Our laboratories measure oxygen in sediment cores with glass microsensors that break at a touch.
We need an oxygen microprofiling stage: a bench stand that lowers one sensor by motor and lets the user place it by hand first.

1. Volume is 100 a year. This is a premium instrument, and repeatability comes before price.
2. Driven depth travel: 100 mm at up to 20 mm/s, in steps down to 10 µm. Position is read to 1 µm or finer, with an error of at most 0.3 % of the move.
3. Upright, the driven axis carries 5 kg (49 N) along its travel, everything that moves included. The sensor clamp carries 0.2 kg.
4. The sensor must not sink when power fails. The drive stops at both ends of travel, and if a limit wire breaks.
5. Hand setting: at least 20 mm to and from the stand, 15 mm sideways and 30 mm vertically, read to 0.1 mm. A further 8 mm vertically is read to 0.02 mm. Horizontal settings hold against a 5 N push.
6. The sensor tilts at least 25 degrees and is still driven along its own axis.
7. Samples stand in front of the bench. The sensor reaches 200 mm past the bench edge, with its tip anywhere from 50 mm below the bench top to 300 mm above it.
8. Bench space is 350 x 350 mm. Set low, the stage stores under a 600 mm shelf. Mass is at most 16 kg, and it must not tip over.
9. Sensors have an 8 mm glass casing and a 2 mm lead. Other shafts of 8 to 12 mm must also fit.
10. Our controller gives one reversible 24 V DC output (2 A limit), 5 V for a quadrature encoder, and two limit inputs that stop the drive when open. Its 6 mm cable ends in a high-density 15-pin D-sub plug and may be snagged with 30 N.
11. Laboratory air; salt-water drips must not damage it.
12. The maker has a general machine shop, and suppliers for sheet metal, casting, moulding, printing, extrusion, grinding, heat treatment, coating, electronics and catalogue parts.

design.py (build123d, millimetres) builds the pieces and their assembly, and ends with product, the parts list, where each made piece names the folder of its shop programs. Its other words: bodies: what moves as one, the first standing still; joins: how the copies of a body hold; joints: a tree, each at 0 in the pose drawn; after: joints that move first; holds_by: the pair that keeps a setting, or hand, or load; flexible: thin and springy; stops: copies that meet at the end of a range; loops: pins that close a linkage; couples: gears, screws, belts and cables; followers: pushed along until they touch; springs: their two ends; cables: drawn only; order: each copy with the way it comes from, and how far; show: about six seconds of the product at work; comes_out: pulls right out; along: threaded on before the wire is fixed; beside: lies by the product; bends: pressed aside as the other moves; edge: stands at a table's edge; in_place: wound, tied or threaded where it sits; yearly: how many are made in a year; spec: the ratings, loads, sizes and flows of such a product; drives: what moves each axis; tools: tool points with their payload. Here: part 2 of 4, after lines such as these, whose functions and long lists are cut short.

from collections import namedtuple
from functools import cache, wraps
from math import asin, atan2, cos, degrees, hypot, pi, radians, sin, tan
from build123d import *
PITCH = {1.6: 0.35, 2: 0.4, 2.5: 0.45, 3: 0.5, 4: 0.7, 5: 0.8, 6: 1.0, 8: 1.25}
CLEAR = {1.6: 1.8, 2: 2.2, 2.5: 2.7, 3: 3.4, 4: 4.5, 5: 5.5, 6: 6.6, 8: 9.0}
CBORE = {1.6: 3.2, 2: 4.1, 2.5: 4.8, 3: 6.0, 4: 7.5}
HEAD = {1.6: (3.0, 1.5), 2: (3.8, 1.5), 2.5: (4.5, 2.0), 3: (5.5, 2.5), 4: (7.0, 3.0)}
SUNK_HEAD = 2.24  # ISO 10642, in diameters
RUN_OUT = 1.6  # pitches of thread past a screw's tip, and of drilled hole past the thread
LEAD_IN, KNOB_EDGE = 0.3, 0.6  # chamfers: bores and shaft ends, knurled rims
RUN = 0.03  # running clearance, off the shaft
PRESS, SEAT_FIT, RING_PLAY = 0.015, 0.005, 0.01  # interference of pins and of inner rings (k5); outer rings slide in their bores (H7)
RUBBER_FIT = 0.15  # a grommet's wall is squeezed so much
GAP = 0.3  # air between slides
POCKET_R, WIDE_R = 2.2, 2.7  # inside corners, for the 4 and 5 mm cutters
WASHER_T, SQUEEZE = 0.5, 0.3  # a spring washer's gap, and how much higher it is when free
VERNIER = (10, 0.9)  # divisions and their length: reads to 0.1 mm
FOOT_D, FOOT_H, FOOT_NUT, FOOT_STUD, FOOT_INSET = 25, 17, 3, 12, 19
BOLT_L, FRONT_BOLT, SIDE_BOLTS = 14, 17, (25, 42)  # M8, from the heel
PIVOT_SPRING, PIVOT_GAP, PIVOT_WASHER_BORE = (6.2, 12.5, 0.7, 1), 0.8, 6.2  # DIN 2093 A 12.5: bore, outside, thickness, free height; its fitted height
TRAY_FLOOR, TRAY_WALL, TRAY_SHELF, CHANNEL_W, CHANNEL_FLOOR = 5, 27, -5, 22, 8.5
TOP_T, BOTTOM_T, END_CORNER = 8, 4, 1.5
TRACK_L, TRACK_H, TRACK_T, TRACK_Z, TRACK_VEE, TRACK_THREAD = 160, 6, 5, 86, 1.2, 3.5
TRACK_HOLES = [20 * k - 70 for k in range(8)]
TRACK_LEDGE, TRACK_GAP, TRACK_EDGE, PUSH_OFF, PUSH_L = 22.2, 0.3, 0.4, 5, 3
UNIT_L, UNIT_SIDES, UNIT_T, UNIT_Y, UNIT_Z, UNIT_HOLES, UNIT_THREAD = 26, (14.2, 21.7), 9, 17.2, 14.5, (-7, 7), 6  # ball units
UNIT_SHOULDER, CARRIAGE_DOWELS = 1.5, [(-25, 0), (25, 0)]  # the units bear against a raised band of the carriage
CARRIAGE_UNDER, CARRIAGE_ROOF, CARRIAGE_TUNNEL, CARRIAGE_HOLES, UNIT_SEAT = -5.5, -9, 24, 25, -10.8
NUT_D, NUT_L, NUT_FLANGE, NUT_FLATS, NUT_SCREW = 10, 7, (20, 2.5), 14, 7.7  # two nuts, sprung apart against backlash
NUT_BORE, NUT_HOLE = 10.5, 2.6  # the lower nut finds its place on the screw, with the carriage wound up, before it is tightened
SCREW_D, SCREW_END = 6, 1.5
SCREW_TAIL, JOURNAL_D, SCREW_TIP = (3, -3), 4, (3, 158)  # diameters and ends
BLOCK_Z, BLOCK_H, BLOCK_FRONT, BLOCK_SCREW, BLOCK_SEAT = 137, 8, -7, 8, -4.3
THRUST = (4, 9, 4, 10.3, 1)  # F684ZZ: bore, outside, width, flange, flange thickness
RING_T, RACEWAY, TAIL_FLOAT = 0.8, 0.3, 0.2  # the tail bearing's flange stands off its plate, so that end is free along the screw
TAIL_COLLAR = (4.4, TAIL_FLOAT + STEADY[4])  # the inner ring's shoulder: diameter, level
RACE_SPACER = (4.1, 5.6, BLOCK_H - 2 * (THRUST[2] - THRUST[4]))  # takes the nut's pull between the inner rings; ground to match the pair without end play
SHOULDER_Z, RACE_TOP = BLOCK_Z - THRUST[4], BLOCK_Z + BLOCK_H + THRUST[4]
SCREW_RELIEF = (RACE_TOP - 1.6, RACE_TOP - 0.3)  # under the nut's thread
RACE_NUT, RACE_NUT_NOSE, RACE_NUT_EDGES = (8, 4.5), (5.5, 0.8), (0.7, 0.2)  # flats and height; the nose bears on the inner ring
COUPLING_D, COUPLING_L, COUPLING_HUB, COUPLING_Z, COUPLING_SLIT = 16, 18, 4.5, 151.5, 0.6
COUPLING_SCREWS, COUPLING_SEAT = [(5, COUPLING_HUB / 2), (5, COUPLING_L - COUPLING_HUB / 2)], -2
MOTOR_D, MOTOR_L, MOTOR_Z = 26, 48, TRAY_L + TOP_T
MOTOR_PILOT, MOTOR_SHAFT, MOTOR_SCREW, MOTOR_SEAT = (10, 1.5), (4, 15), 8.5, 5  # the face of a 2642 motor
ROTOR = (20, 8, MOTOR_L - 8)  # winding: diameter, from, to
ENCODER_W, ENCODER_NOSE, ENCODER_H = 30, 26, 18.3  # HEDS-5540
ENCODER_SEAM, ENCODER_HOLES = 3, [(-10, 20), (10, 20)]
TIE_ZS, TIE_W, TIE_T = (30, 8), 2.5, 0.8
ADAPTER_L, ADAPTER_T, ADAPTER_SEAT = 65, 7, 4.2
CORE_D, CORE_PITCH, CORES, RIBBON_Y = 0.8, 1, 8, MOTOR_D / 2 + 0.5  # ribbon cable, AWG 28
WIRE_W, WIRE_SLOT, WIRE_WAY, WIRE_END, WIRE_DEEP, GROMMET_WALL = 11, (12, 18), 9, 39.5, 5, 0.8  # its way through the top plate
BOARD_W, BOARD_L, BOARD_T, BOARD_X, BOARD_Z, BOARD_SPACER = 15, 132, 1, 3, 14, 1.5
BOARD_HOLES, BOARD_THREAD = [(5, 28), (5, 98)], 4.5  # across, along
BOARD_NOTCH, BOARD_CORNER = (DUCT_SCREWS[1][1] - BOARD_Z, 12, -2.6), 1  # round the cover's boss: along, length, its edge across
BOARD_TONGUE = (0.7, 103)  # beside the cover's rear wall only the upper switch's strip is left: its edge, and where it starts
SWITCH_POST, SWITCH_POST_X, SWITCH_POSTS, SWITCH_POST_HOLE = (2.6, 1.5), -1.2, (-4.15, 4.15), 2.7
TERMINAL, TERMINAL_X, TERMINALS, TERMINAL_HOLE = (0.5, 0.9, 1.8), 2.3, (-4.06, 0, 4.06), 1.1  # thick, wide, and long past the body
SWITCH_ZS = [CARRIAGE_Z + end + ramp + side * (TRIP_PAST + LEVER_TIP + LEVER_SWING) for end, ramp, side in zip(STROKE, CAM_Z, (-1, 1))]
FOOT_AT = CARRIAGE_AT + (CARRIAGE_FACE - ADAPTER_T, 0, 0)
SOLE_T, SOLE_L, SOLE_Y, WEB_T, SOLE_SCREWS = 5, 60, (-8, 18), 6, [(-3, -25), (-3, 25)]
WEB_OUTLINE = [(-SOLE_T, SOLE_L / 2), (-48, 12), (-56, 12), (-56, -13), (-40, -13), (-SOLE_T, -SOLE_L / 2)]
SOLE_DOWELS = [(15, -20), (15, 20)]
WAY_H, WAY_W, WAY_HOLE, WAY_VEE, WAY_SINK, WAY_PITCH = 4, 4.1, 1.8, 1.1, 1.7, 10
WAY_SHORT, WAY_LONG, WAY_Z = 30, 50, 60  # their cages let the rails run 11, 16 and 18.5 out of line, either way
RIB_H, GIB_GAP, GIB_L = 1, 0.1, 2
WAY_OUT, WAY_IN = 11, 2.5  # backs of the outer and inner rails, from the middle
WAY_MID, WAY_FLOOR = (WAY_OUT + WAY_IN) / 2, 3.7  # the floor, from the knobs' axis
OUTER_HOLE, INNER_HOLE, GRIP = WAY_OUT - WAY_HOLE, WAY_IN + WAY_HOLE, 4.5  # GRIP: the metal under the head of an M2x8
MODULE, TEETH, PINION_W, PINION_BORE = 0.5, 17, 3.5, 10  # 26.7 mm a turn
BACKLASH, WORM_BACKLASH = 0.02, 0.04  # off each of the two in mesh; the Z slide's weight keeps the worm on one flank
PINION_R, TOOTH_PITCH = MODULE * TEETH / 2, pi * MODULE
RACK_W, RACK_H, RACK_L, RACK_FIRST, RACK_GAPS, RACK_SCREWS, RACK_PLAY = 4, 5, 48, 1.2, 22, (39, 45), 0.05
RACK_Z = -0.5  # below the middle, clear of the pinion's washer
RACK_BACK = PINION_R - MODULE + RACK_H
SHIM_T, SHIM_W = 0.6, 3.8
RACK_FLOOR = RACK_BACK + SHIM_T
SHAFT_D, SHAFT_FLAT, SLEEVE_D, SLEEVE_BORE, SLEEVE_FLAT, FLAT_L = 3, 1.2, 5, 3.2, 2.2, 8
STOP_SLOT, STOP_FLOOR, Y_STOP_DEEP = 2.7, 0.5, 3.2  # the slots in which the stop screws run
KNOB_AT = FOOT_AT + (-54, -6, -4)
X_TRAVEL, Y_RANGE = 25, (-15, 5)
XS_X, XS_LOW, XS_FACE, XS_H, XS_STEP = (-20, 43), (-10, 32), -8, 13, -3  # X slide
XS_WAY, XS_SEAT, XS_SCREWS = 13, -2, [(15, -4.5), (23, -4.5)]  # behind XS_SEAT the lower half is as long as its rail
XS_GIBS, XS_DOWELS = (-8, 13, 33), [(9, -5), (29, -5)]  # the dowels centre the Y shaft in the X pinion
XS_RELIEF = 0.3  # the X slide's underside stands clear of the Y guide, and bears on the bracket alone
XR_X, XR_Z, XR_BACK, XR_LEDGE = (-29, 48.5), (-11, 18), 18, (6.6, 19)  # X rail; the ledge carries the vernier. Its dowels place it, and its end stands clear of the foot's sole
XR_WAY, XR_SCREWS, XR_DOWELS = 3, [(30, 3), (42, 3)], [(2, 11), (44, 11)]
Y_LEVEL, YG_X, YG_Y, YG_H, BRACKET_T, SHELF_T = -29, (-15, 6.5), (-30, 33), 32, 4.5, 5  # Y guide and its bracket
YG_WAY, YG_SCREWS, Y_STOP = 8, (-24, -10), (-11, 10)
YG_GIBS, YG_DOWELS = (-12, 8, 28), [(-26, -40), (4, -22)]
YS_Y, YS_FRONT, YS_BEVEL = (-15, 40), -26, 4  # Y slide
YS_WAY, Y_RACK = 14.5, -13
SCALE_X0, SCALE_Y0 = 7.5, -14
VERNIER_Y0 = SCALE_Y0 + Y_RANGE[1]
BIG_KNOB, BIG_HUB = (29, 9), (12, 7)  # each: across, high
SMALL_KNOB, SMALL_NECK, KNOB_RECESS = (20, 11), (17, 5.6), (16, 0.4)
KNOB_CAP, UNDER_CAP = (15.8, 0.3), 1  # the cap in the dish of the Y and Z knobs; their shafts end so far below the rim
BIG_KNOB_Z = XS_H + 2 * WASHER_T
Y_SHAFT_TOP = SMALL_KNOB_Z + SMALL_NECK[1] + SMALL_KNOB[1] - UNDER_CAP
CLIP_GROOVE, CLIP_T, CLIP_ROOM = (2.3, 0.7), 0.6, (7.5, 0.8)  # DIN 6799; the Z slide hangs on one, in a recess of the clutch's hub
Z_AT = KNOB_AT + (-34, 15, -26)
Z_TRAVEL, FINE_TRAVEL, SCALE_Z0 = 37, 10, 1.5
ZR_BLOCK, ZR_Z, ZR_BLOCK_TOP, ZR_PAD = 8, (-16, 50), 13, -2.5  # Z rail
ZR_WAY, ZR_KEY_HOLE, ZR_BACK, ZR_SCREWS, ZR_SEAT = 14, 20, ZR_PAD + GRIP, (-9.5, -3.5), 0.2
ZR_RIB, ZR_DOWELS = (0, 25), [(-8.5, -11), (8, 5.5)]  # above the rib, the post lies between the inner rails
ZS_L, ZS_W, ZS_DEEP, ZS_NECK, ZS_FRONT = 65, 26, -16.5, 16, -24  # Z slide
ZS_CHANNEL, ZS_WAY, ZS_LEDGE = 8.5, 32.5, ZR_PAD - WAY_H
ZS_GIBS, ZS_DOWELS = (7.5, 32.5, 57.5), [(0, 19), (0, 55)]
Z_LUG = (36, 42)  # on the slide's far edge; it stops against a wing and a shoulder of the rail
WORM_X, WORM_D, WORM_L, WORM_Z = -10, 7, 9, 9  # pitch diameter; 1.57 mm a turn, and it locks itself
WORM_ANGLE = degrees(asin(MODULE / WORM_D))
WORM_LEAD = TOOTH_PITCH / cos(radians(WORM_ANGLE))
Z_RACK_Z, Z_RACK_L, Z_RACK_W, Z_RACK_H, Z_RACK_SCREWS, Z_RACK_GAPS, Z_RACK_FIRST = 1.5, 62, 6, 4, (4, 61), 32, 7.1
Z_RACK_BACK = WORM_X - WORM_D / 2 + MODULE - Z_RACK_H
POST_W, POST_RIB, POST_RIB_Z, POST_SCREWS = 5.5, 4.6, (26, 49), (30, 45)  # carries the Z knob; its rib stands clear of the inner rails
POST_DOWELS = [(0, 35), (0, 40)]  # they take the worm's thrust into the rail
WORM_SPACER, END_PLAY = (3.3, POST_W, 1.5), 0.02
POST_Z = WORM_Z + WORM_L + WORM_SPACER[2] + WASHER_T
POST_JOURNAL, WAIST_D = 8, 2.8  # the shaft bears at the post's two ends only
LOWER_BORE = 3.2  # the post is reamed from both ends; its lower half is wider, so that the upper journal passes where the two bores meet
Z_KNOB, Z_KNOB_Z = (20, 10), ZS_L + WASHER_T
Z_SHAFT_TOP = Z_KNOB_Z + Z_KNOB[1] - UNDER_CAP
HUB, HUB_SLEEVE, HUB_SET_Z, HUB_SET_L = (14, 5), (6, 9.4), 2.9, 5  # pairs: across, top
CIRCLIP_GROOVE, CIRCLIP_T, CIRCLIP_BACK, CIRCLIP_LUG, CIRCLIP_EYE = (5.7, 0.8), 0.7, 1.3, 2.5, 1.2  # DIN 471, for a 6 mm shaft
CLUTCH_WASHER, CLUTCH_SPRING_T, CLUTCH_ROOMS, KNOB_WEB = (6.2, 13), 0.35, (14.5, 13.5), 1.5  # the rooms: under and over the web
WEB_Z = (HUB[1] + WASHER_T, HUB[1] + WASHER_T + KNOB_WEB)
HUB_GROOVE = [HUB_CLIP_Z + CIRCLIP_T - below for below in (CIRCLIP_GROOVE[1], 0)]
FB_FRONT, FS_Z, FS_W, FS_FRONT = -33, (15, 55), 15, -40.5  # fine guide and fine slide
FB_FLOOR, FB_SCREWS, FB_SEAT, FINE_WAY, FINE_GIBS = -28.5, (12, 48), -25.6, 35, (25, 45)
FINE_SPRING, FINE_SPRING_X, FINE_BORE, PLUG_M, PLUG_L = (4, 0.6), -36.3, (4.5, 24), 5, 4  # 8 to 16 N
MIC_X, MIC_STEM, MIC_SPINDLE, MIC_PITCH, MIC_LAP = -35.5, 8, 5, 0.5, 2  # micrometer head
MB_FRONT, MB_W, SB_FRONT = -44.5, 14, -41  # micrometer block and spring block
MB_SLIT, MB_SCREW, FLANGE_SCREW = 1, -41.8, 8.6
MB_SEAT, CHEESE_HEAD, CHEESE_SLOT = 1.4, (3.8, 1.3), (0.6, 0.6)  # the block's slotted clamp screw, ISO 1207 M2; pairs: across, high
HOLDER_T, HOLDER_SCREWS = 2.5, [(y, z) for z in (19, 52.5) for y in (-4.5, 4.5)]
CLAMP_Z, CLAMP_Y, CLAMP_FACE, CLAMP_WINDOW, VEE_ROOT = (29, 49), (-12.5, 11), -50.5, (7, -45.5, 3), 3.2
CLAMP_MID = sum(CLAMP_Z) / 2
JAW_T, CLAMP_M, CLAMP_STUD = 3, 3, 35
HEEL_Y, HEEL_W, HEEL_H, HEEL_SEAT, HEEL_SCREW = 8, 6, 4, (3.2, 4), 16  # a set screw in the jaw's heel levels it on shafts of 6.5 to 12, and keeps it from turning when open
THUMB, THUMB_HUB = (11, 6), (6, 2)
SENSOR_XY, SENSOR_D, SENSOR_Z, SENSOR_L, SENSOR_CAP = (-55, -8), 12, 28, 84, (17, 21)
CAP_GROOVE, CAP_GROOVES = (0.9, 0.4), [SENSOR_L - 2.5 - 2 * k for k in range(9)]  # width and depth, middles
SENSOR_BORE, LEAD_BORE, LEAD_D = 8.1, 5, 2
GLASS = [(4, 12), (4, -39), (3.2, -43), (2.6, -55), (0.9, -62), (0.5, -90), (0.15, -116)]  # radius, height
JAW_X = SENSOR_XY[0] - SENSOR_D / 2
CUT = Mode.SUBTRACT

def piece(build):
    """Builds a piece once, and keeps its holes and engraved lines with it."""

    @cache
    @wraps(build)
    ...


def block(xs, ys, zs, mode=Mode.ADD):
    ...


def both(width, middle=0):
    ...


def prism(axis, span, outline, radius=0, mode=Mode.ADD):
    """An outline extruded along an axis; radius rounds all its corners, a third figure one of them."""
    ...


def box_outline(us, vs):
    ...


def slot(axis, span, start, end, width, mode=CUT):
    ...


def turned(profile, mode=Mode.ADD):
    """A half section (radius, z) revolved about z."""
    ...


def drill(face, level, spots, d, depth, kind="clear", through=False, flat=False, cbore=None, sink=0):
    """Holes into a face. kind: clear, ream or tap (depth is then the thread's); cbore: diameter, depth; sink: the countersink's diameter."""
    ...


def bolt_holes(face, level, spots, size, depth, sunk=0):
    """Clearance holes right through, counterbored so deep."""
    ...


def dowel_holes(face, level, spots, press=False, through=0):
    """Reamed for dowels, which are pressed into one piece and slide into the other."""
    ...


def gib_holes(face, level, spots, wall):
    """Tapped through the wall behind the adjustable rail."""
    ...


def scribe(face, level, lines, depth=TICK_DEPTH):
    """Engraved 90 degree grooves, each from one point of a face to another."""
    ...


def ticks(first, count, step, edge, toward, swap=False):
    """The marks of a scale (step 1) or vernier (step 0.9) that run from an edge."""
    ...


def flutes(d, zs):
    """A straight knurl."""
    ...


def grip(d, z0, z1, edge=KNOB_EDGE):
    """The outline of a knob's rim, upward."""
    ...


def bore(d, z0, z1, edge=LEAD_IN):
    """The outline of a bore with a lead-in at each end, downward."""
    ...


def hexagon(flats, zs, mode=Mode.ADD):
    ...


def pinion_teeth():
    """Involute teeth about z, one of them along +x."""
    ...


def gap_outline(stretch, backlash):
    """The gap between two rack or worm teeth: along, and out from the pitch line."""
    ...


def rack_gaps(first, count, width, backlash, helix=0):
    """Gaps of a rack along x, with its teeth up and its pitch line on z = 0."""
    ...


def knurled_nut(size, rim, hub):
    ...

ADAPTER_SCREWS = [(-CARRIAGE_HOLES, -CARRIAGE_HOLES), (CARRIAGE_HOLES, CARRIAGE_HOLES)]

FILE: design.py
@piece
def make_lead_screw():
    tail, journal, tip, nut_end = (SCREW_TAIL[0] + SEAT_FIT) / 2, (JOURNAL_D + SEAT_FIT) / 2, SCREW_TIP[0] / 2, RACE_TOP + RACE_NUT[1]
    collar, ring_top = TAIL_COLLAR[0] / 2, TAIL_COLLAR[1]
    with BuildPart() as p:
        turned([(0, SCREW_TAIL[1]), (tail - LEAD_IN, SCREW_TAIL[1]), (tail, SCREW_TAIL[1] + LEAD_IN), (tail, ring_top), (collar, ring_top), (collar, SCREW_END),
                (SCREW_D / 2, SCREW_END), (SCREW_D / 2, SHOULDER_Z), (journal, SHOULDER_Z),
                (journal, SCREW_RELIEF[0]), (tip, SCREW_RELIEF[0]), (tip, SCREW_RELIEF[1]), (JOURNAL_D / 2, SCREW_RELIEF[1]), (JOURNAL_D / 2, nut_end), (tip, nut_end + 0.5), (tip, SCREW_TIP[1] - LEAD_IN),
                (tip - LEAD_IN, SCREW_TIP[1]), (0, SCREW_TIP[1])])
    return p.part


@piece
def make_drive_nut():
    (flange, t), r = NUT_FLANGE, NUT_D / 2
    with BuildPart() as p:
        turned([(flange / 2, -t), (flange / 2, 0), (r, 0), (r, NUT_L - 0.5), (r - 0.5, NUT_L), *bore(SCREW_D, -t, NUT_L)])
        for side in (-1, 1):
            block((side * NUT_FLATS / 2, side * flange), both(flange), (-t, 0), CUT)
        drill("-Z", -t, [(0, y) for y in both(2 * NUT_SCREW)], NUT_HOLE, t, through=True)
    return p.part


@piece
def make_bearing_block():
    with BuildPart() as p:
        block((BLOCK_FRONT, CHANNEL_FLOOR), both(CHANNEL_W - 0.1), (0, BLOCK_H))
        drill("+Z", BLOCK_H, [(0, 0)], THRUST[1] + RING_PLAY, BLOCK_H, "ream", through=True, sink=THRUST[1] + 0.4)
        bolt_holes("-X", BLOCK_FRONT, [(y, BLOCK_H / 2) for y in both(2 * BLOCK_SCREW)], 2, CHANNEL_FLOOR - BLOCK_FRONT, BLOCK_SEAT - BLOCK_FRONT)
    return p.part


@piece
def make_bearing_spacer():
    inside, outside, height = RACE_SPACER
    with BuildPart() as p:
        turned(box_outline((inside / 2, outside / 2), (0, height)))
    return p.part


@piece
def make_bearing_nut():
    (flats, h), (nose, nose_h), (outer, inner) = RACE_NUT, RACE_NUT_NOSE, RACE_NUT_EDGES
    with BuildPart() as p:
        turned([(nose / 2, 0), (nose / 2, nose_h), *grip(flats + 2 * outer, nose_h, h, outer), *bore(JOURNAL_D, 0, h, inner)])
        hexagon(flats, (0, h), Mode.INTERSECT)
    return p.part


@piece
def make_limit_board():
    middle, length, deep = BOARD_NOTCH
    with BuildPart() as p:
        with BuildSketch():
            Rectangle(BOARD_W, BOARD_L, align=(Align.CENTER, Align.MAX))
            with Locations((deep - BOARD_W / 2, -middle)):
                RectangleRounded(BOARD_W, length, BOARD_CORNER, mode=CUT)
            with Locations((BOARD_TONGUE[0] + BOARD_W / 2, -BOARD_TONGUE[1] - BOARD_L / 2)):
                RectangleRounded(BOARD_W, BOARD_L, BOARD_CORNER, mode=CUT)
            with Locations(*[(u, -v) for u, v in BOARD_HOLES]):
                Circle(CLEAR[2] / 2, mode=CUT)
            for x, row, d in ((SWITCH_POST_X, SWITCH_POSTS, SWITCH_POST_HOLE), (TERMINAL_X, TERMINALS, TERMINAL_HOLE)):
                with Locations(*[(x - BOARD_X, BOARD_Z - z - along) for z in SWITCH_ZS for along in row]):
                    Circle(d / 2, mode=CUT)
        extrude(amount=BOARD_T)
    return p.part


@piece
def make_adapter():
    with BuildPart() as p:
        prism("X", (0, ADAPTER_T), box_outline(both(ADAPTER_L), both(ADAPTER_L)), END_CORNER)
        bolt_holes("-X", 0, ADAPTER_SCREWS, 4, ADAPTER_T, ADAPTER_SEAT)
        drill("-X", 0, SOLE_SCREWS, 4, ADAPTER_T, "tap", through=True)
        dowel_holes("-X", 0, SOLE_DOWELS, press=True)
        dowel_holes("+X", ADAPTER_T, CARRIAGE_DOWELS)
    return p.part


# ================================================================ manipulator

WAY_TOP = WAY_FLOOR + WAY_H
WEB_SCREWS, WEB_DOWELS = ([(x + KNOB_AT.X - FOOT_AT.X, z + KNOB_AT.Z - FOOT_AT.Z) for x, z in spots] for spots in (XR_SCREWS, XR_DOWELS))
X_RACK_SCREWS = [XR_X[0] + s for s in RACK_SCREWS]
Y_RACK_SCREWS = [Y_RACK + s for s in RACK_SCREWS]
Z_BLOCK_SCREWS, YS_DOWELS = ([(y + Z_AT.Y - KNOB_AT.Y, z + Z_AT.Z - KNOB_AT.Z) for y, z in spots] for spots in ([(0, z) for z in ZR_SCREWS], ZR_DOWELS))
X_GIB_SCREWS, Y_GIB_SCREWS = [(x, WAY_FLOOR + WAY_H / 2) for x in XS_GIBS], [(-WAY_FLOOR - WAY_H / 2, y) for y in YG_GIBS]
Z_GIB_SCREWS, FINE_GIB_SCREWS = [(ZS_LEDGE + WAY_H / 2, z) for z in ZS_GIBS], [(FB_FLOOR - WAY_H / 2, z) for z in FINE_GIBS]
RACK_RIB = (RACK_Z + (RACK_W + RACK_PLAY) / 2, WAY_IN)  # the upper inner rail bears on it, the lower one on the rack
WAY_THREAD = 6 - (WAY_H - WAY_SINK) + RUN_OUT * PITCH[1.6]
Y_TOP, Y_BOTTOM = Y_LEVEL + YG_H / 2, Y_LEVEL - YG_H / 2
Y_SHOULDER = Y_LEVEL + PINION_W / 2 + WASHER_T


def way_holes(length, middle=0):
    return [middle + WAY_PITCH * (k + 0.5) - length / 2 for k in range(length // WAY_PITCH)]


XS_WAY_HOLES, YG_WAY_HOLES = ([at for at in way_holes(WAY_LONG, middle) if abs(at) > PINION_BORE / 2] for middle in (XS_WAY, YG_WAY))
XR_WAY_HOLES, YS_WAY_HOLES = way_holes(WAY_LONG, XR_WAY), way_holes(WAY_LONG, YS_WAY)
ZS_WAY_HOLES, ZR_WAY_HOLES, FINE_WAY_HOLES = way_holes(WAY_Z, ZS_WAY), way_holes(WAY_Z, ZR_WAY), way_holes(WAY_SHORT, FINE_WAY)


def pairs(alongs, offset, middle=0):
    """Holes of a pair of rails: (along, across)."""
    return [(a, middle + side * offset) for side in (-1, 1) for a in alongs]


def swapped(spots):
    return [s[::-1] for s in spots]


@piece
def make_manipulator_foot():
    web = (SOLE_Y[1] - WEB_T, SOLE_Y[1])
    with BuildPart() as p:
        block((-SOLE_T, 0), SOLE_Y, both(SOLE_L))
        prism("Y", web, WEB_OUTLINE)
        bolt_holes("+X", 0, SOLE_SCREWS, 4, SOLE_T)
        bolt_holes("+Y", web[1], WEB_SCREWS, 4, WEB_T)
        dowel_holes("+X", 0, SOLE_DOWELS)
        dowel_holes("+Y", web[1], WEB_DOWELS, through=WEB_T)
    return p.part


@piece
def make_x_rail():
    face, ledge = WAY_TOP + GAP, XS_H + 0.2
    with BuildPart() as p:
        block(XR_X, (face, XR_BACK), XR_Z)
        block(XR_X, (WAY_TOP, face), both(2 * (WAY_IN + WAY_W)))
        block(XR_X, (WAY_TOP, RACK_FLOOR), both(RACK_W + RACK_PLAY, RACK_Z), CUT)
        block(both(WAY_LONG, XR_WAY), (WAY_TOP - RIB_H, WAY_TOP), RACK_RIB)
        block(XR_LEDGE, (XS_FACE, face), (ledge, XR_Z[1]))
        bolt_holes("+Y", XR_BACK, pairs(XR_WAY_HOLES, INNER_HOLE), 2, XR_BACK - WAY_TOP, XR_BACK - WAY_TOP - GRIP)
        bolt_holes("+Y", XR_BACK, [(x, RACK_Z) for x in X_RACK_SCREWS], 2, XR_BACK - RACK_FLOOR, XR_BACK - RACK_BACK - GRIP)
        drill("+Y", XR_BACK, XR_SCREWS, 4, XR_BACK - WAY_TOP, "tap", through=True)
        bolt_holes("+Y", XR_BACK, [(x, OUTER_HOLE) for x in XS_WAY_HOLES], 2, XR_BACK - face)
        dowel_holes("+Y", XR_BACK, XR_DOWELS, press=True)
        scribe("-Y", XS_FACE, ticks(SCALE_X0, *VERNIER, ledge, 1))
    return p.part


@piece
def make_x_slide():
    first, last = both(WAY_LONG, XS_WAY)
    with BuildPart() as p:
        block(XS_X, (XS_FACE, WAY_TOP), (XS_STEP, XS_H))
        prism("Z", (-XS_H, XS_STEP), [(XS_LOW[0], XS_FACE), (XS_LOW[1], XS_FACE), (last, XS_SEAT), (last, WAY_TOP), (first, WAY_TOP), (first, XS_SEAT)])
        block((first, YG_X[1] + GAP), (XS_FACE, WAY_TOP), (-XS_H, XS_RELIEF - XS_H), CUT)
        block(XS_X, (WAY_FLOOR, WAY_TOP), (-WAY_OUT, WAY_OUT + GIB_GAP), CUT)
        block(XS_X, (WAY_FLOOR - GAP, WAY_FLOOR), both(2 * WAY_MID), CUT)
        slot("Y", (STOP_FLOOR, WAY_FLOOR), (X_RACK_SCREWS[0] + (STOP_SLOT - 2) / 2, RACK_Z), (X_RACK_SCREWS[0] + X_TRAVEL - (STOP_SLOT - 2) / 2, RACK_Z), STOP_SLOT)
        drill("-Z", -XS_H, [(0, 0)], SLEEVE_D, 2 * XS_H, "ream", through=True, cbore=(PINION_BORE, XS_H + PINION_W / 2 + WASHER_T))
        drill("+Y", WAY_FLOOR, pairs(XS_WAY_HOLES, OUTER_HOLE), 1.6, WAY_THREAD, "tap")
        drill("-Z", -XS_H, XS_SCREWS, 3, 6, "tap")
        dowel_holes("-Z", -XS_H, XS_DOWELS, press=True)
        gib_holes("+Z", XS_H, X_GIB_SCREWS, XS_H - WAY_OUT)
        scribe("-Y", XS_FACE, ticks(SCALE_X0, 35, 1, XS_H, -1))
    return p.part


@piece
def make_y_bracket():
    back = YG_X[1] + BRACKET_T
    with BuildPart() as p:
        block((YG_X[1], back), (YG_Y[0], WAY_TOP), (Y_BOTTOM, Y_TOP))
        prism("Z", (Y_TOP - SHELF_T, Y_TOP), [(back, YG_Y[0]), (XS_LOW[1], XS_FACE), (XS_LOW[1], WAY_TOP), (back, WAY_TOP)])
        bolt_holes("-X", YG_X[1], [(y, Y_LEVEL) for y in YG_SCREWS], 3, BRACKET_T)
        bolt_holes("+Z", Y_TOP, XS_SCREWS, 3, SHELF_T)
        dowel_holes("-X", YG_X[1], YG_DOWELS, through=BRACKET_T)
        dowel_holes("+Z", Y_TOP, XS_DOWELS[:1])
        dowel_holes("+Z", Y_TOP, XS_DOWELS[1:], through=SHELF_T)
    return p.part


@piece
def make_y_guide():
    with BuildPart() as p:
        block(YG_X, YG_Y, (Y_BOTTOM, Y_TOP))
        block((YG_X[0], -WAY_FLOOR), YG_Y, (Y_LEVEL - WAY_OUT - GIB_GAP, Y_LEVEL + WAY_OUT), CUT)
        block((-WAY_FLOOR, GAP - WAY_FLOOR), YG_Y, both(2 * WAY_MID, Y_LEVEL), CUT)
        drill("-Z", Y_BOTTOM, [(0, 0)], SHAFT_D, YG_H, "ream", through=True, cbore=(PINION_BORE, Y_SHOULDER - Y_BOTTOM))
        bolt_holes("+X", YG_X[1], pairs(YG_WAY_HOLES, OUTER_HOLE, Y_LEVEL), 2, YG_X[1] + WAY_FLOOR, YG_X[1] + WAY_FLOOR - GRIP)
        drill("+X", YG_X[1], [(y, Y_LEVEL) for y in YG_SCREWS], 3, YG_X[1] + WAY_FLOOR - GAP, "tap", through=True)
        gib_holes("-Z", Y_BOTTOM, [*Y_GIB_SCREWS, Y_STOP], YG_H / 2 - WAY_OUT)
        dowel_holes("+X", YG_X[1], YG_DOWELS, press=True)
        scribe("+Z", Y_TOP, ticks(VERNIER_Y0, *VERNIER, YG_X[0], 1, swap=True))
    return p.part


@piece
def make_y_slide():
    face, head, (low, high) = -WAY_TOP - GAP, YG_X[0] - GAP, both(2 * (WAY_OUT - GAP), Y_LEVEL)
    slack = (STOP_SLOT - 2) / 2
    with BuildPart() as p:
        prism("Y", YS_Y, [(face, low), (face, high), (head, high), (head, Y_TOP), (YS_FRONT + YS_BEVEL, Y_TOP), (YS_FRONT, Y_TOP - YS_BEVEL), (YS_FRONT, low)])
        block((face, -WAY_TOP), YS_Y, both(2 * (WAY_IN + WAY_W), Y_LEVEL))
        block((-RACK_FLOOR, -WAY_TOP), YS_Y, both(RACK_W + RACK_PLAY, Y_LEVEL + RACK_Z), CUT)
        block((-WAY_TOP, RIB_H - WAY_TOP), YS_Y, [Y_LEVEL + z for z in RACK_RIB])
        slot("Z", (low, low + Y_STOP_DEEP), (Y_STOP[0], Y_STOP[1] - Y_RANGE[1] + slack), (Y_STOP[0], Y_STOP[1] - Y_RANGE[0] - slack), STOP_SLOT)
        drill("+X", -WAY_TOP, pairs(YS_WAY_HOLES, INNER_HOLE, Y_LEVEL), 1.6, WAY_THREAD, "tap")
        bolt_holes("-X", YS_FRONT, [(y, Y_LEVEL + RACK_Z) for y in Y_RACK_SCREWS], 2, -RACK_FLOOR - YS_FRONT, -RACK_BACK - YS_FRONT - GRIP)
        drill("-X", YS_FRONT, Z_BLOCK_SCREWS, 2.5, 7, "tap")
        dowel_holes("-X", YS_FRONT, YS_DOWELS, press=True)
        scribe("+Z", Y_TOP, ticks(SCALE_Y0, 30, 1, head, -1, swap=True))
    return p.part


@piece
def make_rack():
    with BuildPart() as p:
        block((0, RACK_L), both(RACK_W), (MODULE - RACK_H, MODULE))
        rack_gaps(RACK_FIRST, RACK_GAPS, RACK_W, BACKLASH)
        drill("+Z", MODULE, [(x, 0) for x in RACK_SCREWS], 2, RACK_H, "tap", through=True)
    return p.part


@piece
def make_rack_shim():
    with BuildPart() as p:
        with BuildSketch():
            Rectangle(RACK_L, SHIM_W, align=(Align.MIN, Align.CENTER))
            with Locations(*[(x, 0) for x in RACK_SCREWS]):
                Circle(CLEAR[2] / 2, mode=CUT)
        extrude(amount=SHIM_T)
    return p.part


SLEEVE_TOP = BIG_KNOB_Z + BIG_HUB[1] + BIG_KNOB[1] - 1
Y_DISH, Z_DISH = SMALL_NECK[1] + SMALL_KNOB[1] - KNOB_RECESS[1], Z_KNOB[1] - KNOB_RECESS[1]
BIG_SET_Z, SMALL_SET_Z = BIG_HUB[1] + BIG_KNOB[1] / 2, SMALL_NECK[1] + SMALL_KNOB[1] / 2 - 1


@piece
def make_x_pinion():
    r = (SLEEVE_D - RUN) / 2
    with BuildPart() as p:
        pinion_teeth()
        turned([(0, PINION_W / 2), (r, PINION_W / 2), (r, SLEEVE_TOP - LEAD_IN), (r - LEAD_IN, SLEEVE_TOP), (0, SLEEVE_TOP)])
        turned([(0, -PINION_W / 2), (SLEEVE_BORE / 2, -PINION_W / 2), (SLEEVE_BORE / 2, SLEEVE_TOP), (0, SLEEVE_TOP)], CUT)
        block((SLEEVE_FLAT, r), both(SLEEVE_D), (SLEEVE_TOP - FLAT_L, SLEEVE_TOP), CUT)
    return p.part


def spindle(foot, top):
    """A knob's shaft, in one piece with its gear, with a flat for the set screw."""
    r = (SHAFT_D - RUN) / 2
    turned([(0, foot), (r, foot), (r, top - LEAD_IN), (r - LEAD_IN, top), (0, top)])
    block((SHAFT_FLAT, SHAFT_D), both(SHAFT_D), (top - FLAT_L, top), CUT)


Y_SHAFT_L, Z_SHAFT_L, CLIP_Z = Y_SHAFT_TOP - Y_LEVEL, Z_SHAFT_TOP - WORM_Z, Y_TOP + 2 * WASHER_T
CLIP_SEAT, Z_CLIP_SEAT = ([z + CLIP_T - below for below in (CLIP_GROOVE[1], 0)] for z in (CLIP_Z - Y_LEVEL, Z_KNOB_Z - WORM_Z))
WAIST_Z = (POST_Z + POST_JOURNAL - WORM_Z, ZS_L - POST_JOURNAL - WORM_Z)


@piece
def make_y_pinion():
    with BuildPart() as p:
        pinion_teeth()
        spindle(PINION_W / 2, Y_SHAFT_L)
        turned(box_outline((CLIP_GROOVE[0] / 2, SHAFT_D), CLIP_SEAT), CUT)
    return p.part


def dished_knob(rim, low=0, neck=0):
    """A knurled knob with a dish for its cap."""
    top = low + rim[1]
    turned([(0, 0), *([(neck / 2 - LEAD_IN, 0), (neck / 2, LEAD_IN), (neck / 2, low)] if low else []), *grip(rim[0], low, top), (KNOB_RECESS[0] / 2, top), (KNOB_RECESS[0] / 2, top - KNOB_RECESS[1]), (0, top - KNOB_RECESS[1])])
    flutes(rim[0], (low, top))


@piece
def make_x_knob():
    top = BIG_HUB[1] + BIG_KNOB[1]
    with BuildPart() as p:
        turned([(BIG_HUB[0] / 2, 0), (BIG_HUB[0] / 2, BIG_HUB[1]), *grip(BIG_KNOB[0], BIG_HUB[1], top), *bore(SLEEVE_D, 0, top)])
        flutes(BIG_KNOB[0], (BIG_HUB[1], top))
        drill("+X", BIG_KNOB[0] / 2, [(0, BIG_SET_Z)], 2.5, BIG_KNOB[0] / 2, "tap", through=True)
    return p.part


@piece
def make_y_knob():
    with BuildPart() as p:
        dished_knob(SMALL_KNOB, SMALL_NECK[1], SMALL_NECK[0])
        drill("-Z", 0, [(0, 0)], SHAFT_D, Y_DISH, "ream", through=True, sink=SHAFT_D + 2 * LEAD_IN)
        drill("+X", SMALL_KNOB[0] / 2, [(0, SMALL_SET_Z)], 2.5, SMALL_KNOB[0] / 2, "tap", through=True)
    return p.part


@piece
def make_z_knob():
    with BuildPart() as p:
        dished_knob(Z_KNOB)
        turned(box_outline((0, CLUTCH_ROOMS[1] / 2), (WEB_Z[1], Z_DISH)), CUT)
        drill("-Z", 0, [(0, 0)], HUB_SLEEVE[0], WEB_Z[1], "ream", through=True, cbore=(CLUTCH_ROOMS[0], WEB_Z[0]), sink=HUB_SLEEVE[0] + 2 * LEAD_IN)
        drill("+X", Z_KNOB[0] / 2, [(0, HUB_SET_Z)], 2.5, (Z_KNOB[0] - HUB[0]) / 2 + 0.2, through=True)  # the key reaches the hub's set screw through it
    return p.part


@piece
def make_clutch_hub():
    r, top = (HUB_SLEEVE[0] - RUN) / 2, HUB_SLEEVE[1]
    with BuildPart() as p:
        turned([(0, 0), *grip(HUB[0], 0, HUB[1], LEAD_IN), (r, HUB[1]), (r, top - LEAD_IN), (r - LEAD_IN, top), (0, top)])
        turned(box_outline((CIRCLIP_GROOVE[0] / 2, HUB_SLEEVE[0]), HUB_GROOVE), CUT)
        drill("-Z", 0, [(0, 0)], SHAFT_D, top, "ream", through=True, cbore=CLIP_ROOM, sink=SHAFT_D + 2 * LEAD_IN)
        drill("+X", HUB[0] / 2, [(0, HUB_SET_Z)], 2.5, HUB[0] / 2, "tap", through=True)
    return p.part


@piece
def make_worm_spacer():
    inside, outside, room = WORM_SPACER
    with BuildPart() as p:
        turned(box_outline((inside / 2, outside / 2), (0, room - END_PLAY)))
    return p.part


@piece
def make_z_rail():
    with BuildPart() as p:
        block((GAP, ZR_BLOCK), (-ZS_W / 2, WAY_OUT - GAP), (ZR_Z[0], ZR_BLOCK_TOP))
        block((GAP, ZR_BLOCK), (WAY_OUT - GAP, ZS_W / 2), (ZR_Z[0], Z_LUG[0] - Z_TRAVEL))
        block((GAP, ZR_BACK), (WAY_OUT - GAP, ZS_W / 2), (Z_LUG[1], ZR_Z[1]))
        block((ZR_PAD + GAP, ZR_BACK), both(2 * (WAY_OUT - GAP)), ZR_Z)
        block((ZR_PAD, ZR_PAD + GAP), both(2 * (WAY_IN + WAY_W)), ZR_Z)
        block((ZR_PAD - RIB_H, ZR_PAD), both(2 * WAY_IN), ZR_RIB)
        bolt_holes("+X", ZR_BLOCK, swapped(pairs([z for z in ZR_WAY_HOLES if z < ZR_BLOCK_TOP], INNER_HOLE)), 2, ZR_BLOCK - ZR_PAD, ZR_BLOCK - ZR_BACK)
        bolt_holes("+X", ZR_BACK, swapped(pairs([z for z in ZR_WAY_HOLES if z > ZR_BLOCK_TOP], INNER_HOLE)) + [(0, z) for z in POST_SCREWS], 2, GRIP)
        bolt_holes("+X", ZR_BACK, [(OUTER_HOLE, ZR_KEY_HOLE)], 1.6, GRIP - GAP)
        dowel_holes("-X", ZR_PAD, POST_DOWELS, press=True, through=GRIP)
        bolt_holes("-X", ZR_PAD, [(0, z) for z in ZR_SCREWS], 2.5, ZR_BLOCK - ZR_PAD, ZR_SEAT - ZR_PAD)
        dowel_holes("+X", ZR_BLOCK, ZR_DOWELS)
        scribe("-Y", -ZS_W / 2, ticks(SCALE_Z0, *VERNIER, GAP, 1, swap=True))
    return p.part


@piece
def make_z_post():
    half = (ZS_L - POST_Z) / 2
    with BuildPart() as p:
        block(both(POST_W, WORM_X), both(POST_W), (POST_Z, ZS_L))
        block((WORM_X + POST_W / 2, ZR_PAD), both(POST_RIB), POST_RIB_Z)
        drill("+Z", ZS_L, [(WORM_X, 0)], SHAFT_D, half, "ream", through=True)
        drill("-Z", POST_Z, [(WORM_X, 0)], LOWER_BORE, half, "ream", sink=LOWER_BORE + 2 * LEAD_IN)
        drill("+X", ZR_PAD, [(0, z) for z in POST_SCREWS], 2, 8 - GRIP + RUN_OUT * PITCH[2], "tap", flat=True)
        dowel_holes("+X", ZR_PAD, POST_DOWELS)
    return p.part


@piece
def make_worm():
    with BuildPart() as p:
        turned([(0, 0), *grip(WORM_D + 2 * MODULE, 0, WORM_L, LEAD_IN), (0, WORM_L)])
        with BuildSketch(Plane.XZ, mode=Mode.PRIVATE) as gap:
            Polygon(*[(WORM_D / 2 + out, along) for along, out in gap_outline(WORM_LEAD / TOOTH_PITCH, WORM_BACKLASH)][::-1], align=None)
        with BuildLine(mode=Mode.PRIVATE) as path:
            Helix(WORM_LEAD, WORM_LEAD, WORM_D / 2)
        turn = sweep(Plane.XZ * gap.sketch_local, path.line, is_frenet=True, mode=Mode.PRIVATE)
        for k in range(-1, round(WORM_L / WORM_LEAD) + 1):
            add(turn.moved(Location((0, 0, k * WORM_LEAD))), mode=CUT)
        spindle(WORM_L, Z_SHAFT_L)
        turned(box_outline((0, (LOWER_BORE - RUN) / 2), (WORM_L, WAIST_Z[0])))
        turned(box_outline((WAIST_D / 2, SHAFT_D), WAIST_Z), CUT)
        turned(box_outline((CLIP_GROOVE[0] / 2, SHAFT_D), Z_CLIP_SEAT), CUT)
    return p.part


@piece
def make_z_rack():
    with BuildPart() as p:
        block((0, Z_RACK_L), both(Z_RACK_W), (MODULE - Z_RACK_H, MODULE))
        rack_gaps(Z_RACK_FIRST, Z_RACK_GAPS, Z_RACK_W, WORM_BACKLASH, WORM_ANGLE)
        drill("+Z", MODULE, [(z - Z_RACK_Z, 0) for z in Z_RACK_SCREWS], 2, Z_RACK_H, "tap", through=True)
    return p.part

def way_channel(floor, mouth, gib_screws):
    """The channel of a Z slide that takes the outer rails."""
    relief = GAP if mouth < floor else -GAP
    block((mouth, floor), (-WAY_OUT, WAY_OUT + GIB_GAP), (0, ZS_L), CUT)
    block((floor, floor + relief), both(2 * WAY_MID), (0, ZS_L), CUT)
    gib_holes("+Y", ZS_W / 2, gib_screws, ZS_W / 2 - WAY_OUT)


@piece
def make_z_slide():
    with BuildPart() as p:
        block((ZS_DEEP, 0), both(ZS_W), (0, ZS_L))
        block((ZS_FRONT, ZS_DEEP), both(ZS_NECK), (0, ZS_L))
        way_channel(ZS_LEDGE, 0, Z_GIB_SCREWS)
        block((Z_RACK_BACK + 1, ZS_LEDGE), both(ZS_CHANNEL), (0, ZS_L), CUT)
        block((Z_RACK_BACK, Z_RACK_BACK + 1), both(Z_RACK_W + RACK_PLAY), (0, ZS_L), CUT)
        block((0, ZR_BACK), (WAY_OUT + GIB_GAP, ZS_W / 2), Z_LUG)
        drill("+X", ZS_LEDGE, swapped(pairs(ZS_WAY_HOLES, OUTER_HOLE)), 1.6, WAY_THREAD, "tap")
        bolt_holes("-X", ZS_FRONT, [(0, z) for z in Z_RACK_SCREWS], 2, Z_RACK_BACK - ZS_FRONT, Z_RACK_BACK - ZS_FRONT - GRIP)
        drill("-X", ZS_FRONT, [(0, z) for z in FB_SCREWS], 2.5, Z_RACK_BACK - ZS_FRONT, "tap", through=True)
        dowel_holes("-X", ZS_FRONT, ZS_DOWELS, press=True)
        scribe("-Y", -ZS_W / 2, ticks(SCALE_Z0, 50, 1, 0, -1, swap=True))
    return p.part


MB_Z, SB_Z = (FS_Z[1], ZS_L), (0, FS_Z[0] - FINE_TRAVEL)
FLANGE_SCREWS = [(y, sum(zs) / 2) for zs in (MB_Z, SB_Z) for y in both(2 * FLANGE_SCREW)]
FLANGE_SEAT, FS_BACK, FS_SEAT = ZS_FRONT - 2.2, FB_FLOOR - WAY_H, FS_FRONT + 2.4


@piece
def make_fine_guide():
    with BuildPart() as p:
        block((FB_FRONT, ZS_FRONT), both(ZS_W), (0, ZS_L))
        way_channel(FB_FLOOR, FB_FRONT, FINE_GIB_SCREWS)
        drill("-X", FB_FLOOR, swapped(pairs(FINE_WAY_HOLES, OUTER_HOLE)), 1.6, ZS_FRONT - FB_FLOOR, "tap", through=True)
        bolt_holes("-X", FB_FLOOR + GAP, [(0, z) for z in FB_SCREWS], 2.5, ZS_FRONT - FB_FLOOR - GAP, FB_SEAT - FB_FLOOR - GAP)
        bolt_holes("+X", ZS_FRONT, FLANGE_SCREWS, 2, ZS_FRONT - FB_FLOOR, ZS_FRONT - FLANGE_SEAT)
        dowel_holes("+X", ZS_FRONT, ZS_DOWELS, through=ZS_FRONT - FB_FLOOR - GAP)
    return p.part


def end_block(front, zs):
    """A block whose flange fills the fine guide's channel."""
    flange, nose, face = WAY_OUT - 0.05, MB_W / 2, FB_FRONT + 0.2
    prism("Z", zs, [(FB_FLOOR, -flange), (FB_FLOOR, flange), (face, flange), (face, nose, WIDE_R), (front, nose), (front, -nose), (face, -nose, WIDE_R), (face, -flange)])
    drill("+X", FB_FLOOR, [(y, sum(zs) / 2) for y in both(2 * FLANGE_SCREW)], 2, FB_FLOOR - face + 1, "tap", through=True)


@piece
def make_micrometer_block():
    screw = (MB_SCREW, sum(MB_Z) / 2)
    with BuildPart() as p:
        end_block(MB_FRONT, MB_Z)
        drill("+Z", MB_Z[1], [(MIC_X, 0)], MIC_STEM, MB_Z[1] - MB_Z[0], "ream", through=True, sink=MIC_STEM + 2 * LEAD_IN)
        drill("+Y", MB_W / 2, [screw], 2, MB_W / 2, "tap", through=True)
        bolt_holes("-Y", -MB_W / 2, [screw], 2, MB_W / 2, MB_SEAT)
        block((MB_FRONT, MIC_X), both(MB_SLIT), MB_Z, CUT)
    return p.part


@piece
def make_spring_block():
    with BuildPart() as p:
        end_block(SB_FRONT, SB_Z)
        drill("+Z", SB_Z[1], [(FINE_SPRING_X, 0)], PLUG_M, SB_Z[1], "tap", through=True)
    return p.part


@piece
def make_fine_slide():
    with BuildPart() as p:
        block((FS_FRONT, FS_BACK - GAP), both(FS_W), FS_Z)
        block((FS_BACK - GAP, FS_BACK), both(2 * (WAY_IN + WAY_W)), FS_Z)
        block((FS_BACK, FS_BACK + RIB_H), both(2 * WAY_IN), FS_Z)
        drill("-Z", FS_Z[0], [(FINE_SPRING_X, 0)], *FINE_BORE, flat=True)
        bolt_holes("-X", FS_FRONT, swapped(pairs(FINE_WAY_HOLES, INNER_HOLE)), 2, FS_BACK - FS_FRONT, FS_SEAT - FS_FRONT)
        drill("+X", FS_BACK, HOLDER_SCREWS, 2, FS_BACK - FS_FRONT, "tap", through=True)
    return p.part


@piece
def make_sensor_holder():
    (x, y), rise = SENSOR_XY, SENSOR_D / 2 / cos(radians(30))
    with BuildPart() as p:
        block((FS_FRONT - HOLDER_T, FS_FRONT), both(FS_W), FS_Z)
        block((CLAMP_FACE, FS_FRONT), CLAMP_Y, CLAMP_Z)
        prism("Z", CLAMP_Z, [(x + rise, y, VEE_ROOT), (x, y + rise * tan(radians(60))), (x, y - rise * tan(radians(60)))], mode=CUT)  # 120 degree vee
        block((CLAMP_FACE, CLAMP_WINDOW[1]), (CLAMP_Y[0], CLAMP_WINDOW[2]), both(CLAMP_WINDOW[0], CLAMP_MID), CUT)
        drill("-X", CLAMP_FACE, [(HEEL_Y, CLAMP_MID)], *HEEL_SEAT, flat=True)
        drill("-X", CLAMP_WINDOW[1], [(0, CLAMP_MID)], CLAMP_M, FS_FRONT - CLAMP_WINDOW[1], "tap", through=True)
        bolt_holes("-X", FS_FRONT - HOLDER_T, HOLDER_SCREWS, 2, HOLDER_T)
    return p.part


@piece
def make_jaw():
    with BuildPart() as p:
        block((JAW_X - JAW_T, JAW_X), CLAMP_Y, CLAMP_Z)
        block((JAW_X, JAW_X + HEEL_H), both(HEEL_W, HEEL_Y), CLAMP_Z)
        drill("-X", JAW_X - JAW_T, [(HEEL_Y, CLAMP_MID)], CLAMP_M, HEEL_H + JAW_T, "tap", through=True)
        drill("-X", JAW_X - JAW_T, [(0, CLAMP_MID)], CLEAR[CLAMP_M], JAW_T, through=True, sink=CLEAR[CLAMP_M] + 2 * LEAD_IN)
    return p.part


@piece
def make_thumb_nut():
    with BuildPart() as p:
        knurled_nut(CLAMP_M, THUMB, THUMB_HUB)
    return p.part


@piece
def make_sensor_shaft():
    (cap, cap_l), r = SENSOR_CAP, SENSOR_D / 2
    with BuildPart() as p:
        turned([(0, 0), (r - 0.8, 0), (r, 0.8), (r, SENSOR_L - cap_l), *grip(cap, SENSOR_L - cap_l, SENSOR_L), (0, SENSOR_L)])
        for z in CAP_GROOVES:
            turned(box_outline((cap / 2 - CAP_GROOVE[1], cap), both(CAP_GROOVE[0], z)), CUT)
        drill("-Z", 0, [(0, 0)], SENSOR_BORE, GLASS[0][1], flat=True)
        drill("+Z", SENSOR_L, [(0, 0)], LEAD_BORE, SENSOR_L - GLASS[0][1], through=True)  # for the lead
    return p.part


@piece
def make_coil_spring(outer, wire, length):
    with BuildPart() as p:
        turned(box_outline((outer / 2 - wire, outer / 2), (0, length)))
    return p.part


# ================================================================ bought parts


def shank(d, length):
    return [(0, -length), (0.38 * d, -length), (d / 2, 0.12 * d - length)]


@piece
def make_cap_screw(d, length):
    head, key = HEAD[d]
    with BuildPart() as p:
        turned([*shank(d, length), (d / 2, 0), (head / 2, 0), (head / 2, 0.9 * d), (head / 2 - 0.1 * d, d), (0, d)])
        hexagon(key, (0.45 * d, d), CUT)
    return p.part


@piece
def make_sunk_screw(d, length):
    with BuildPart() as p:
        turned([*shank(d, length), (d / 2, d * (1 - SUNK_HEAD) / 2), (d * SUNK_HEAD / 2, 0), (0, 0)])
        hexagon(2 * d / 3, (-0.4 * d, 0), CUT)
    return p.part


@piece
def make_button_screw(d, length):
    r, rim, top = 0.95 * d, 0.08 * d, 0.55 * d
    with BuildPart() as p:
        with BuildSketch(Plane.XZ):
            with BuildLine():
                Polyline((0.4 * d, top), (0, top), *shank(d, length), (d / 2, 0), (r, 0), (r, rim))
                RadiusArc((r, rim), (0.4 * d, top), -1.1 * d)
            make_face()
        revolve(axis=Axis.Z)
        hexagon(2 * d / 3, (0.2 * d, top), CUT)
    return p.part


@piece
def make_slotted_screw(d, length):
    r, top = CHEESE_HEAD[0] / 2, CHEESE_HEAD[1]
    with BuildPart() as p:
        turned([*shank(d, length), (d / 2, 0), (r, 0), (r, top - 0.1 * d), (r - 0.1 * d, top), (0, top)])
        block(both(CHEESE_SLOT[0]), both(4 * r), (top - CHEESE_SLOT[1], top), CUT)
    return p.part


@piece
def make_hex_bolt():
    with BuildPart() as p:
        hexagon(13, (0, 5.3))
        turned([(0, 0), (6.5, 0), (7.6, 0.8), (7.6, 4.5), (6.5, 5.3), (0, 5.3)], Mode.INTERSECT)
        turned([*shank(8, BOLT_L), (4, 0), (0, 0)])
    return p.part


@piece
def make_set_screw(d, length, socket=True):
    with BuildPart() as p:
        turned([*shank(d, length), (d / 2, 0), (0, 0)])
        if socket:
            hexagon(d / 2, (-min(0.6 * d, length / 2), 0), CUT)
    return p.part


@piece
def make_ring(inside, outside, height):
    with BuildPart() as p:
        turned(box_outline((inside / 2, outside / 2), (0, height)))
    return p.part


@piece
def make_spring_washer(inside, outside, t):
    """Bowed, at its free height."""
    r, low, crown = outside / 2, -SQUEEZE, WASHER_T - t
    with BuildPart() as p:
        with BuildSketch(Plane.XZ):
            with BuildLine():
                ThreePointArc((-r, low), (0, crown), (r, low))
                ThreePointArc((-r, low + t), (0, crown + t), (r, low + t))
                Line((-r, low), (-r, low + t))
                Line((r, low), (r, low + t))
            make_face()
        extrude(amount=outside, both=True)
        turned(box_outline((inside / 2, r - 0.01), (low, WASHER_T)), Mode.INTERSECT)
    return p.part


@piece
def make_disc_spring():
    """At its free height; its rim is on z = 0 when it is fitted."""
    inside, outside, t, free = PIVOT_SPRING
    with BuildPart() as p:
        turned([(outside / 2, PIVOT_GAP - free), (outside / 2, PIVOT_GAP - free + t), (inside / 2, PIVOT_GAP), (inside / 2, PIVOT_GAP - t)])
    return p.part


@piece
def make_ribbon_grommet():
    with BuildPart() as p:
        for wall, mode in ((-RUBBER_FIT, Mode.ADD), (GROMMET_WALL, CUT)):
            prism("Z", (WIRE_DEEP, TOP_T), box_outline(both(WIRE_W - 2 * wall), (WIRE_SLOT[0] + wall, WIRE_SLOT[1] - wall)), POCKET_R - wall, mode)
    return p.part


@piece
def make_dowel(d, length):
    with BuildPart() as p:
        turned([(0, 0), *grip(d, 0, length, 0.1 * d), (0, length)])
    return p.part


@piece
def make_nut(d, flats, height):
    with BuildPart() as p:
        hexagon(flats, (0, height))
        Cylinder(d / 2, 2 * height, mode=CUT)
    return p.part


@piece
def make_e_clip():
    with BuildPart() as p:
        turned(box_outline((CLIP_GROOVE[0] / 2, 3), (0, CLIP_T)))
        block((0, 3), both(1.94), (0, CLIP_T), CUT)
    return p.part


@piece
def make_circlip():
    r = CIRCLIP_GROOVE[0] / 2
    with BuildPart() as p:
        with BuildSketch():
            Circle(r + CIRCLIP_BACK)
            with PolarLocations(r + CIRCLIP_BACK + 0.1, 2, start_angle=-20, angular_range=40, endpoint=True):
                Circle(CIRCLIP_LUG / 2)
                Circle(CIRCLIP_EYE / 2, mode=CUT)
            Circle(r, mode=CUT)
            Rectangle(2 * CIRCLIP_GROOVE[0], 0.6, align=(Align.MIN, Align.CENTER), mode=CUT)
        extrude(amount=CIRCLIP_T)
    return p.part


@piece
def make_knob_cap():
    with BuildPart() as p:
        turned(box_outline((0, KNOB_CAP[0] / 2), (0, KNOB_CAP[1])))
    return p.part


@piece
def make_levelling_foot():
    with BuildPart() as p:
        turned([(0, 0), *grip(FOOT_D, 0, FOOT_H, 1.5), (3, FOOT_H), (3, FOOT_H + FOOT_STUD), (0, FOOT_H + FOOT_STUD)])
    return p.part


def raceway(radius, middle):
    """The outline of a bearing's ball track, upward."""
    return [(radius, middle - 2 * RACEWAY), (radius + RACEWAY, middle - RACEWAY), (radius + RACEWAY, middle + RACEWAY), (radius, middle + 2 * RACEWAY)]


@piece
def make_outer_ring(inside, outside, width, flange, t):
    race = outside / 2 - RING_T
    with BuildPart() as p:
        turned([(race, -t), (flange / 2, -t), (flange / 2, 0), (outside / 2, 0), (outside / 2, width - t), (race, width - t), *raceway(race, width / 2 - t)[::-1]])
    return p.part


@piece
def make_inner_ring(inside, outside, width, flange, t):
    land, race = inside / 2 + RING_T, outside / 2 - RING_T - RUN
    with BuildPart() as p:
        turned([(inside / 2, -t), (land, -t), (land, 0.3 - t), (race, 0.3 - t), *raceway(race, width / 2 - t), (race, width - t - 0.3), (land, width - t - 0.3), (land, width - t), (inside / 2, width - t)])
    return p.part


@piece
def make_coupling():
    r, folds = COUPLING_D / 2, 6
    step = (COUPLING_L - 2 * COUPLING_HUB) / folds
    bellows = [(r - 2 + 1.3 * (n in (1, 2)), COUPLING_HUB + step * (k + f)) for k in range(folds) for n, f in enumerate((0.1, 0.3, 0.7, 0.9))]
    with BuildPart() as p:
        turned([*grip(COUPLING_D, 0, COUPLING_HUB, 0.4), (r - 2, COUPLING_HUB), *bellows, (r - 2, COUPLING_L - COUPLING_HUB), *grip(COUPLING_D, COUPLING_L - COUPLING_HUB, COUPLING_L, 0.4),
                (MOTOR_SHAFT[0] / 2, COUPLING_L), (MOTOR_SHAFT[0] / 2, COUPLING_L / 2), (SCREW_TIP[0] / 2, COUPLING_L / 2), (SCREW_TIP[0] / 2, 0)])
        bolt_holes("-X", -r, COUPLING_SCREWS, 1.6, r, r + COUPLING_SEAT)
        drill("+X", r, COUPLING_SCREWS, 1.6, r, through=True)
        for _, z in COUPLING_SCREWS:
            block(both(COUPLING_SLIT), (0, r), both(COUPLING_HUB + 0.4, z), CUT)
    return p.part


@piece
def make_motor():
    r, hole = MOTOR_D / 2, (MOTOR_SHAFT[0] + RUN) / 2
    with BuildPart() as p:
        turned([(hole, -MOTOR_PILOT[1]), ((MOTOR_PILOT[0] - RUN) / 2, -MOTOR_PILOT[1]), ((MOTOR_PILOT[0] - RUN) / 2, 0), *grip(MOTOR_D, 0, 42, LEAD_IN), *grip(MOTOR_D, 42.2, MOTOR_L, LEAD_IN), (hole, MOTOR_L),
                (hole, ROTOR[2] + 0.5), (ROTOR[0] / 2 + 0.5, ROTOR[2] + 0.5), (ROTOR[0] / 2 + 0.5, ROTOR[1] - 0.5), (hole, ROTOR[1] - 0.5)])
        drill("-Z", 0, [(0, y) for y in both(2 * MOTOR_SCREW)], 2, 4, flat=True)
    return p.part


@piece
def make_rotor():
    r, disc = MOTOR_SHAFT[0] / 2, MOTOR_L + 9
    with BuildPart() as p:
        turned([(0, -MOTOR_SHAFT[1]), (r, -MOTOR_SHAFT[1]), (r, ROTOR[1]), (ROTOR[0] / 2, ROTOR[1]), (ROTOR[0] / 2, ROTOR[2]), (r, ROTOR[2]), (r, disc), (12, disc), (12, disc + 0.5), (4, disc + 0.5), (4, disc + 5), (0, disc + 5)])
    return p.part


@piece
def make_encoder():
    r = ENCODER_W / 2
    with BuildPart() as p:
        with BuildSketch() as outline:
            Circle(r)
            with Locations((0, ENCODER_NOSE / 2)):
                Rectangle(ENCODER_W, ENCODER_NOSE)
        extrude(amount=ENCODER_H)
        fillet(p.edges().filter_by(Axis.Z).group_by(Axis.Y)[-1], 1.5)
        fillet(p.edges().group_by(Axis.Z)[-1], 1)
        turned([(0, 0), (3, 0), (3, 2), (13, 2), (13, ENCODER_H - 2), (0, ENCODER_H - 2)], CUT)
        turned(box_outline((6, 6.6), (ENCODER_H - 0.4, ENCODER_H)), CUT)
        block(both(1.2), both(8), (ENCODER_H - 0.6, ENCODER_H), CUT)
        block(both(16), (ENCODER_NOSE - 3, ENCODER_NOSE), (0, 6), CUT)
        with PolarLocations(r, 2, start_angle=-135, angular_range=90, endpoint=True):
            Box(1.6, 5, 2 * ENCODER_H, mode=CUT)
        drill("+Z", ENCODER_H, ENCODER_HOLES, 2, 1, flat=True)
        with BuildSketch(Plane.XY.offset(ENCODER_SEAM)) as seam:
            add(outline.sketch)
            offset(amount=-0.3, mode=CUT)
        extrude(seam.sketch, 0.3, mode=CUT)
    return p.part


@piece
def make_cable_tie():
    over = 2 * RIBBON_Y - MOTOR_D / 2
    with BuildPart() as p:
        for grow, mode in ((TIE_T, Mode.ADD), (0, CUT)):
            r, (x, y) = MOTOR_D / 2 + grow, (CORES * CORE_PITCH / 2 + 0.4, over + grow)
            turn = atan2(y, x) - atan2((x * x + y * y - r * r) ** 0.5, r)
            with BuildSketch() as loop:
                Circle(r)
                Polygon((0, 0), (r * cos(turn), r * sin(turn)), (x, y), (-x, y), (-r * cos(turn), r * sin(turn)), align=None)
            extrude(loop.sketch, TIE_W, mode=mode)
        block(both(4.5), (over + TIE_T, RIBBON_Y + 5), both(4.5, TIE_W / 2))
    return p.part


@piece
def make_track():
    face = TRAY_WALL - TRACK_T
    with BuildPart() as p:
        prism("Z", both(TRACK_L), [(-TRACK_H / 2, face), (-TRACK_VEE, face), (0, face + TRACK_VEE), (TRACK_VEE, face), (TRACK_H / 2, face), (TRACK_H / 2, TRAY_WALL), (-TRACK_H / 2, TRAY_WALL)])
        chamfer(p.edges().filter_by(Axis.Z).group_by(Axis.Y)[-1], TRACK_EDGE)
        drill("+Y", TRAY_WALL, [(0, z) for z in TRACK_HOLES], 2, TRACK_THREAD, flat=True)
    return p.part


@piece
def make_ball_unit():
    inner, outer = UNIT_SIDES
    nose, back = TRAY_WALL - TRACK_T + TRACK_VEE - RUN, CARRIAGE_UNDER + UNIT_T
    with BuildPart() as p:
        prism("Z", both(UNIT_L), [(CARRIAGE_UNDER, inner), (back, inner), (back, outer), (nose - outer, outer), (0, nose), (outer - nose, outer), (CARRIAGE_UNDER, outer)])
        drill("-X", CARRIAGE_UNDER, [(UNIT_Y, z) for z in UNIT_HOLES], 2, UNIT_THREAD, flat=True)
    return p.part


def rail_holes(length, across, sunk_from):
    """Tapped M2 for screws from behind, or counterbored from a face for M1.6."""
    spots = [(x, across) for x in way_holes(length)]
    if sunk_from:
        drill(sunk_from, WAY_H if sunk_from == "+Z" else 0, spots, CLEAR[1.6], WAY_H, through=True, cbore=(CBORE[1.6], WAY_SINK))
    else:
        drill("+Z", WAY_H, spots, 2, WAY_H, through=True)


@piece
def make_outer_way(length, sunk_from="+Z"):
    """Along x, lying on z = 0, its vee toward the slide's middle."""
    face, middle = WAY_OUT - WAY_W, WAY_H / 2
    with BuildPart() as p:
        prism("X", both(length), [(WAY_OUT, 0), (WAY_OUT, WAY_H), (face, WAY_H), (face, middle + WAY_VEE), (face + WAY_VEE, middle), (face, middle - WAY_VEE), (face, 0)])
        rail_holes(length, OUTER_HOLE, sunk_from)
    return p.part
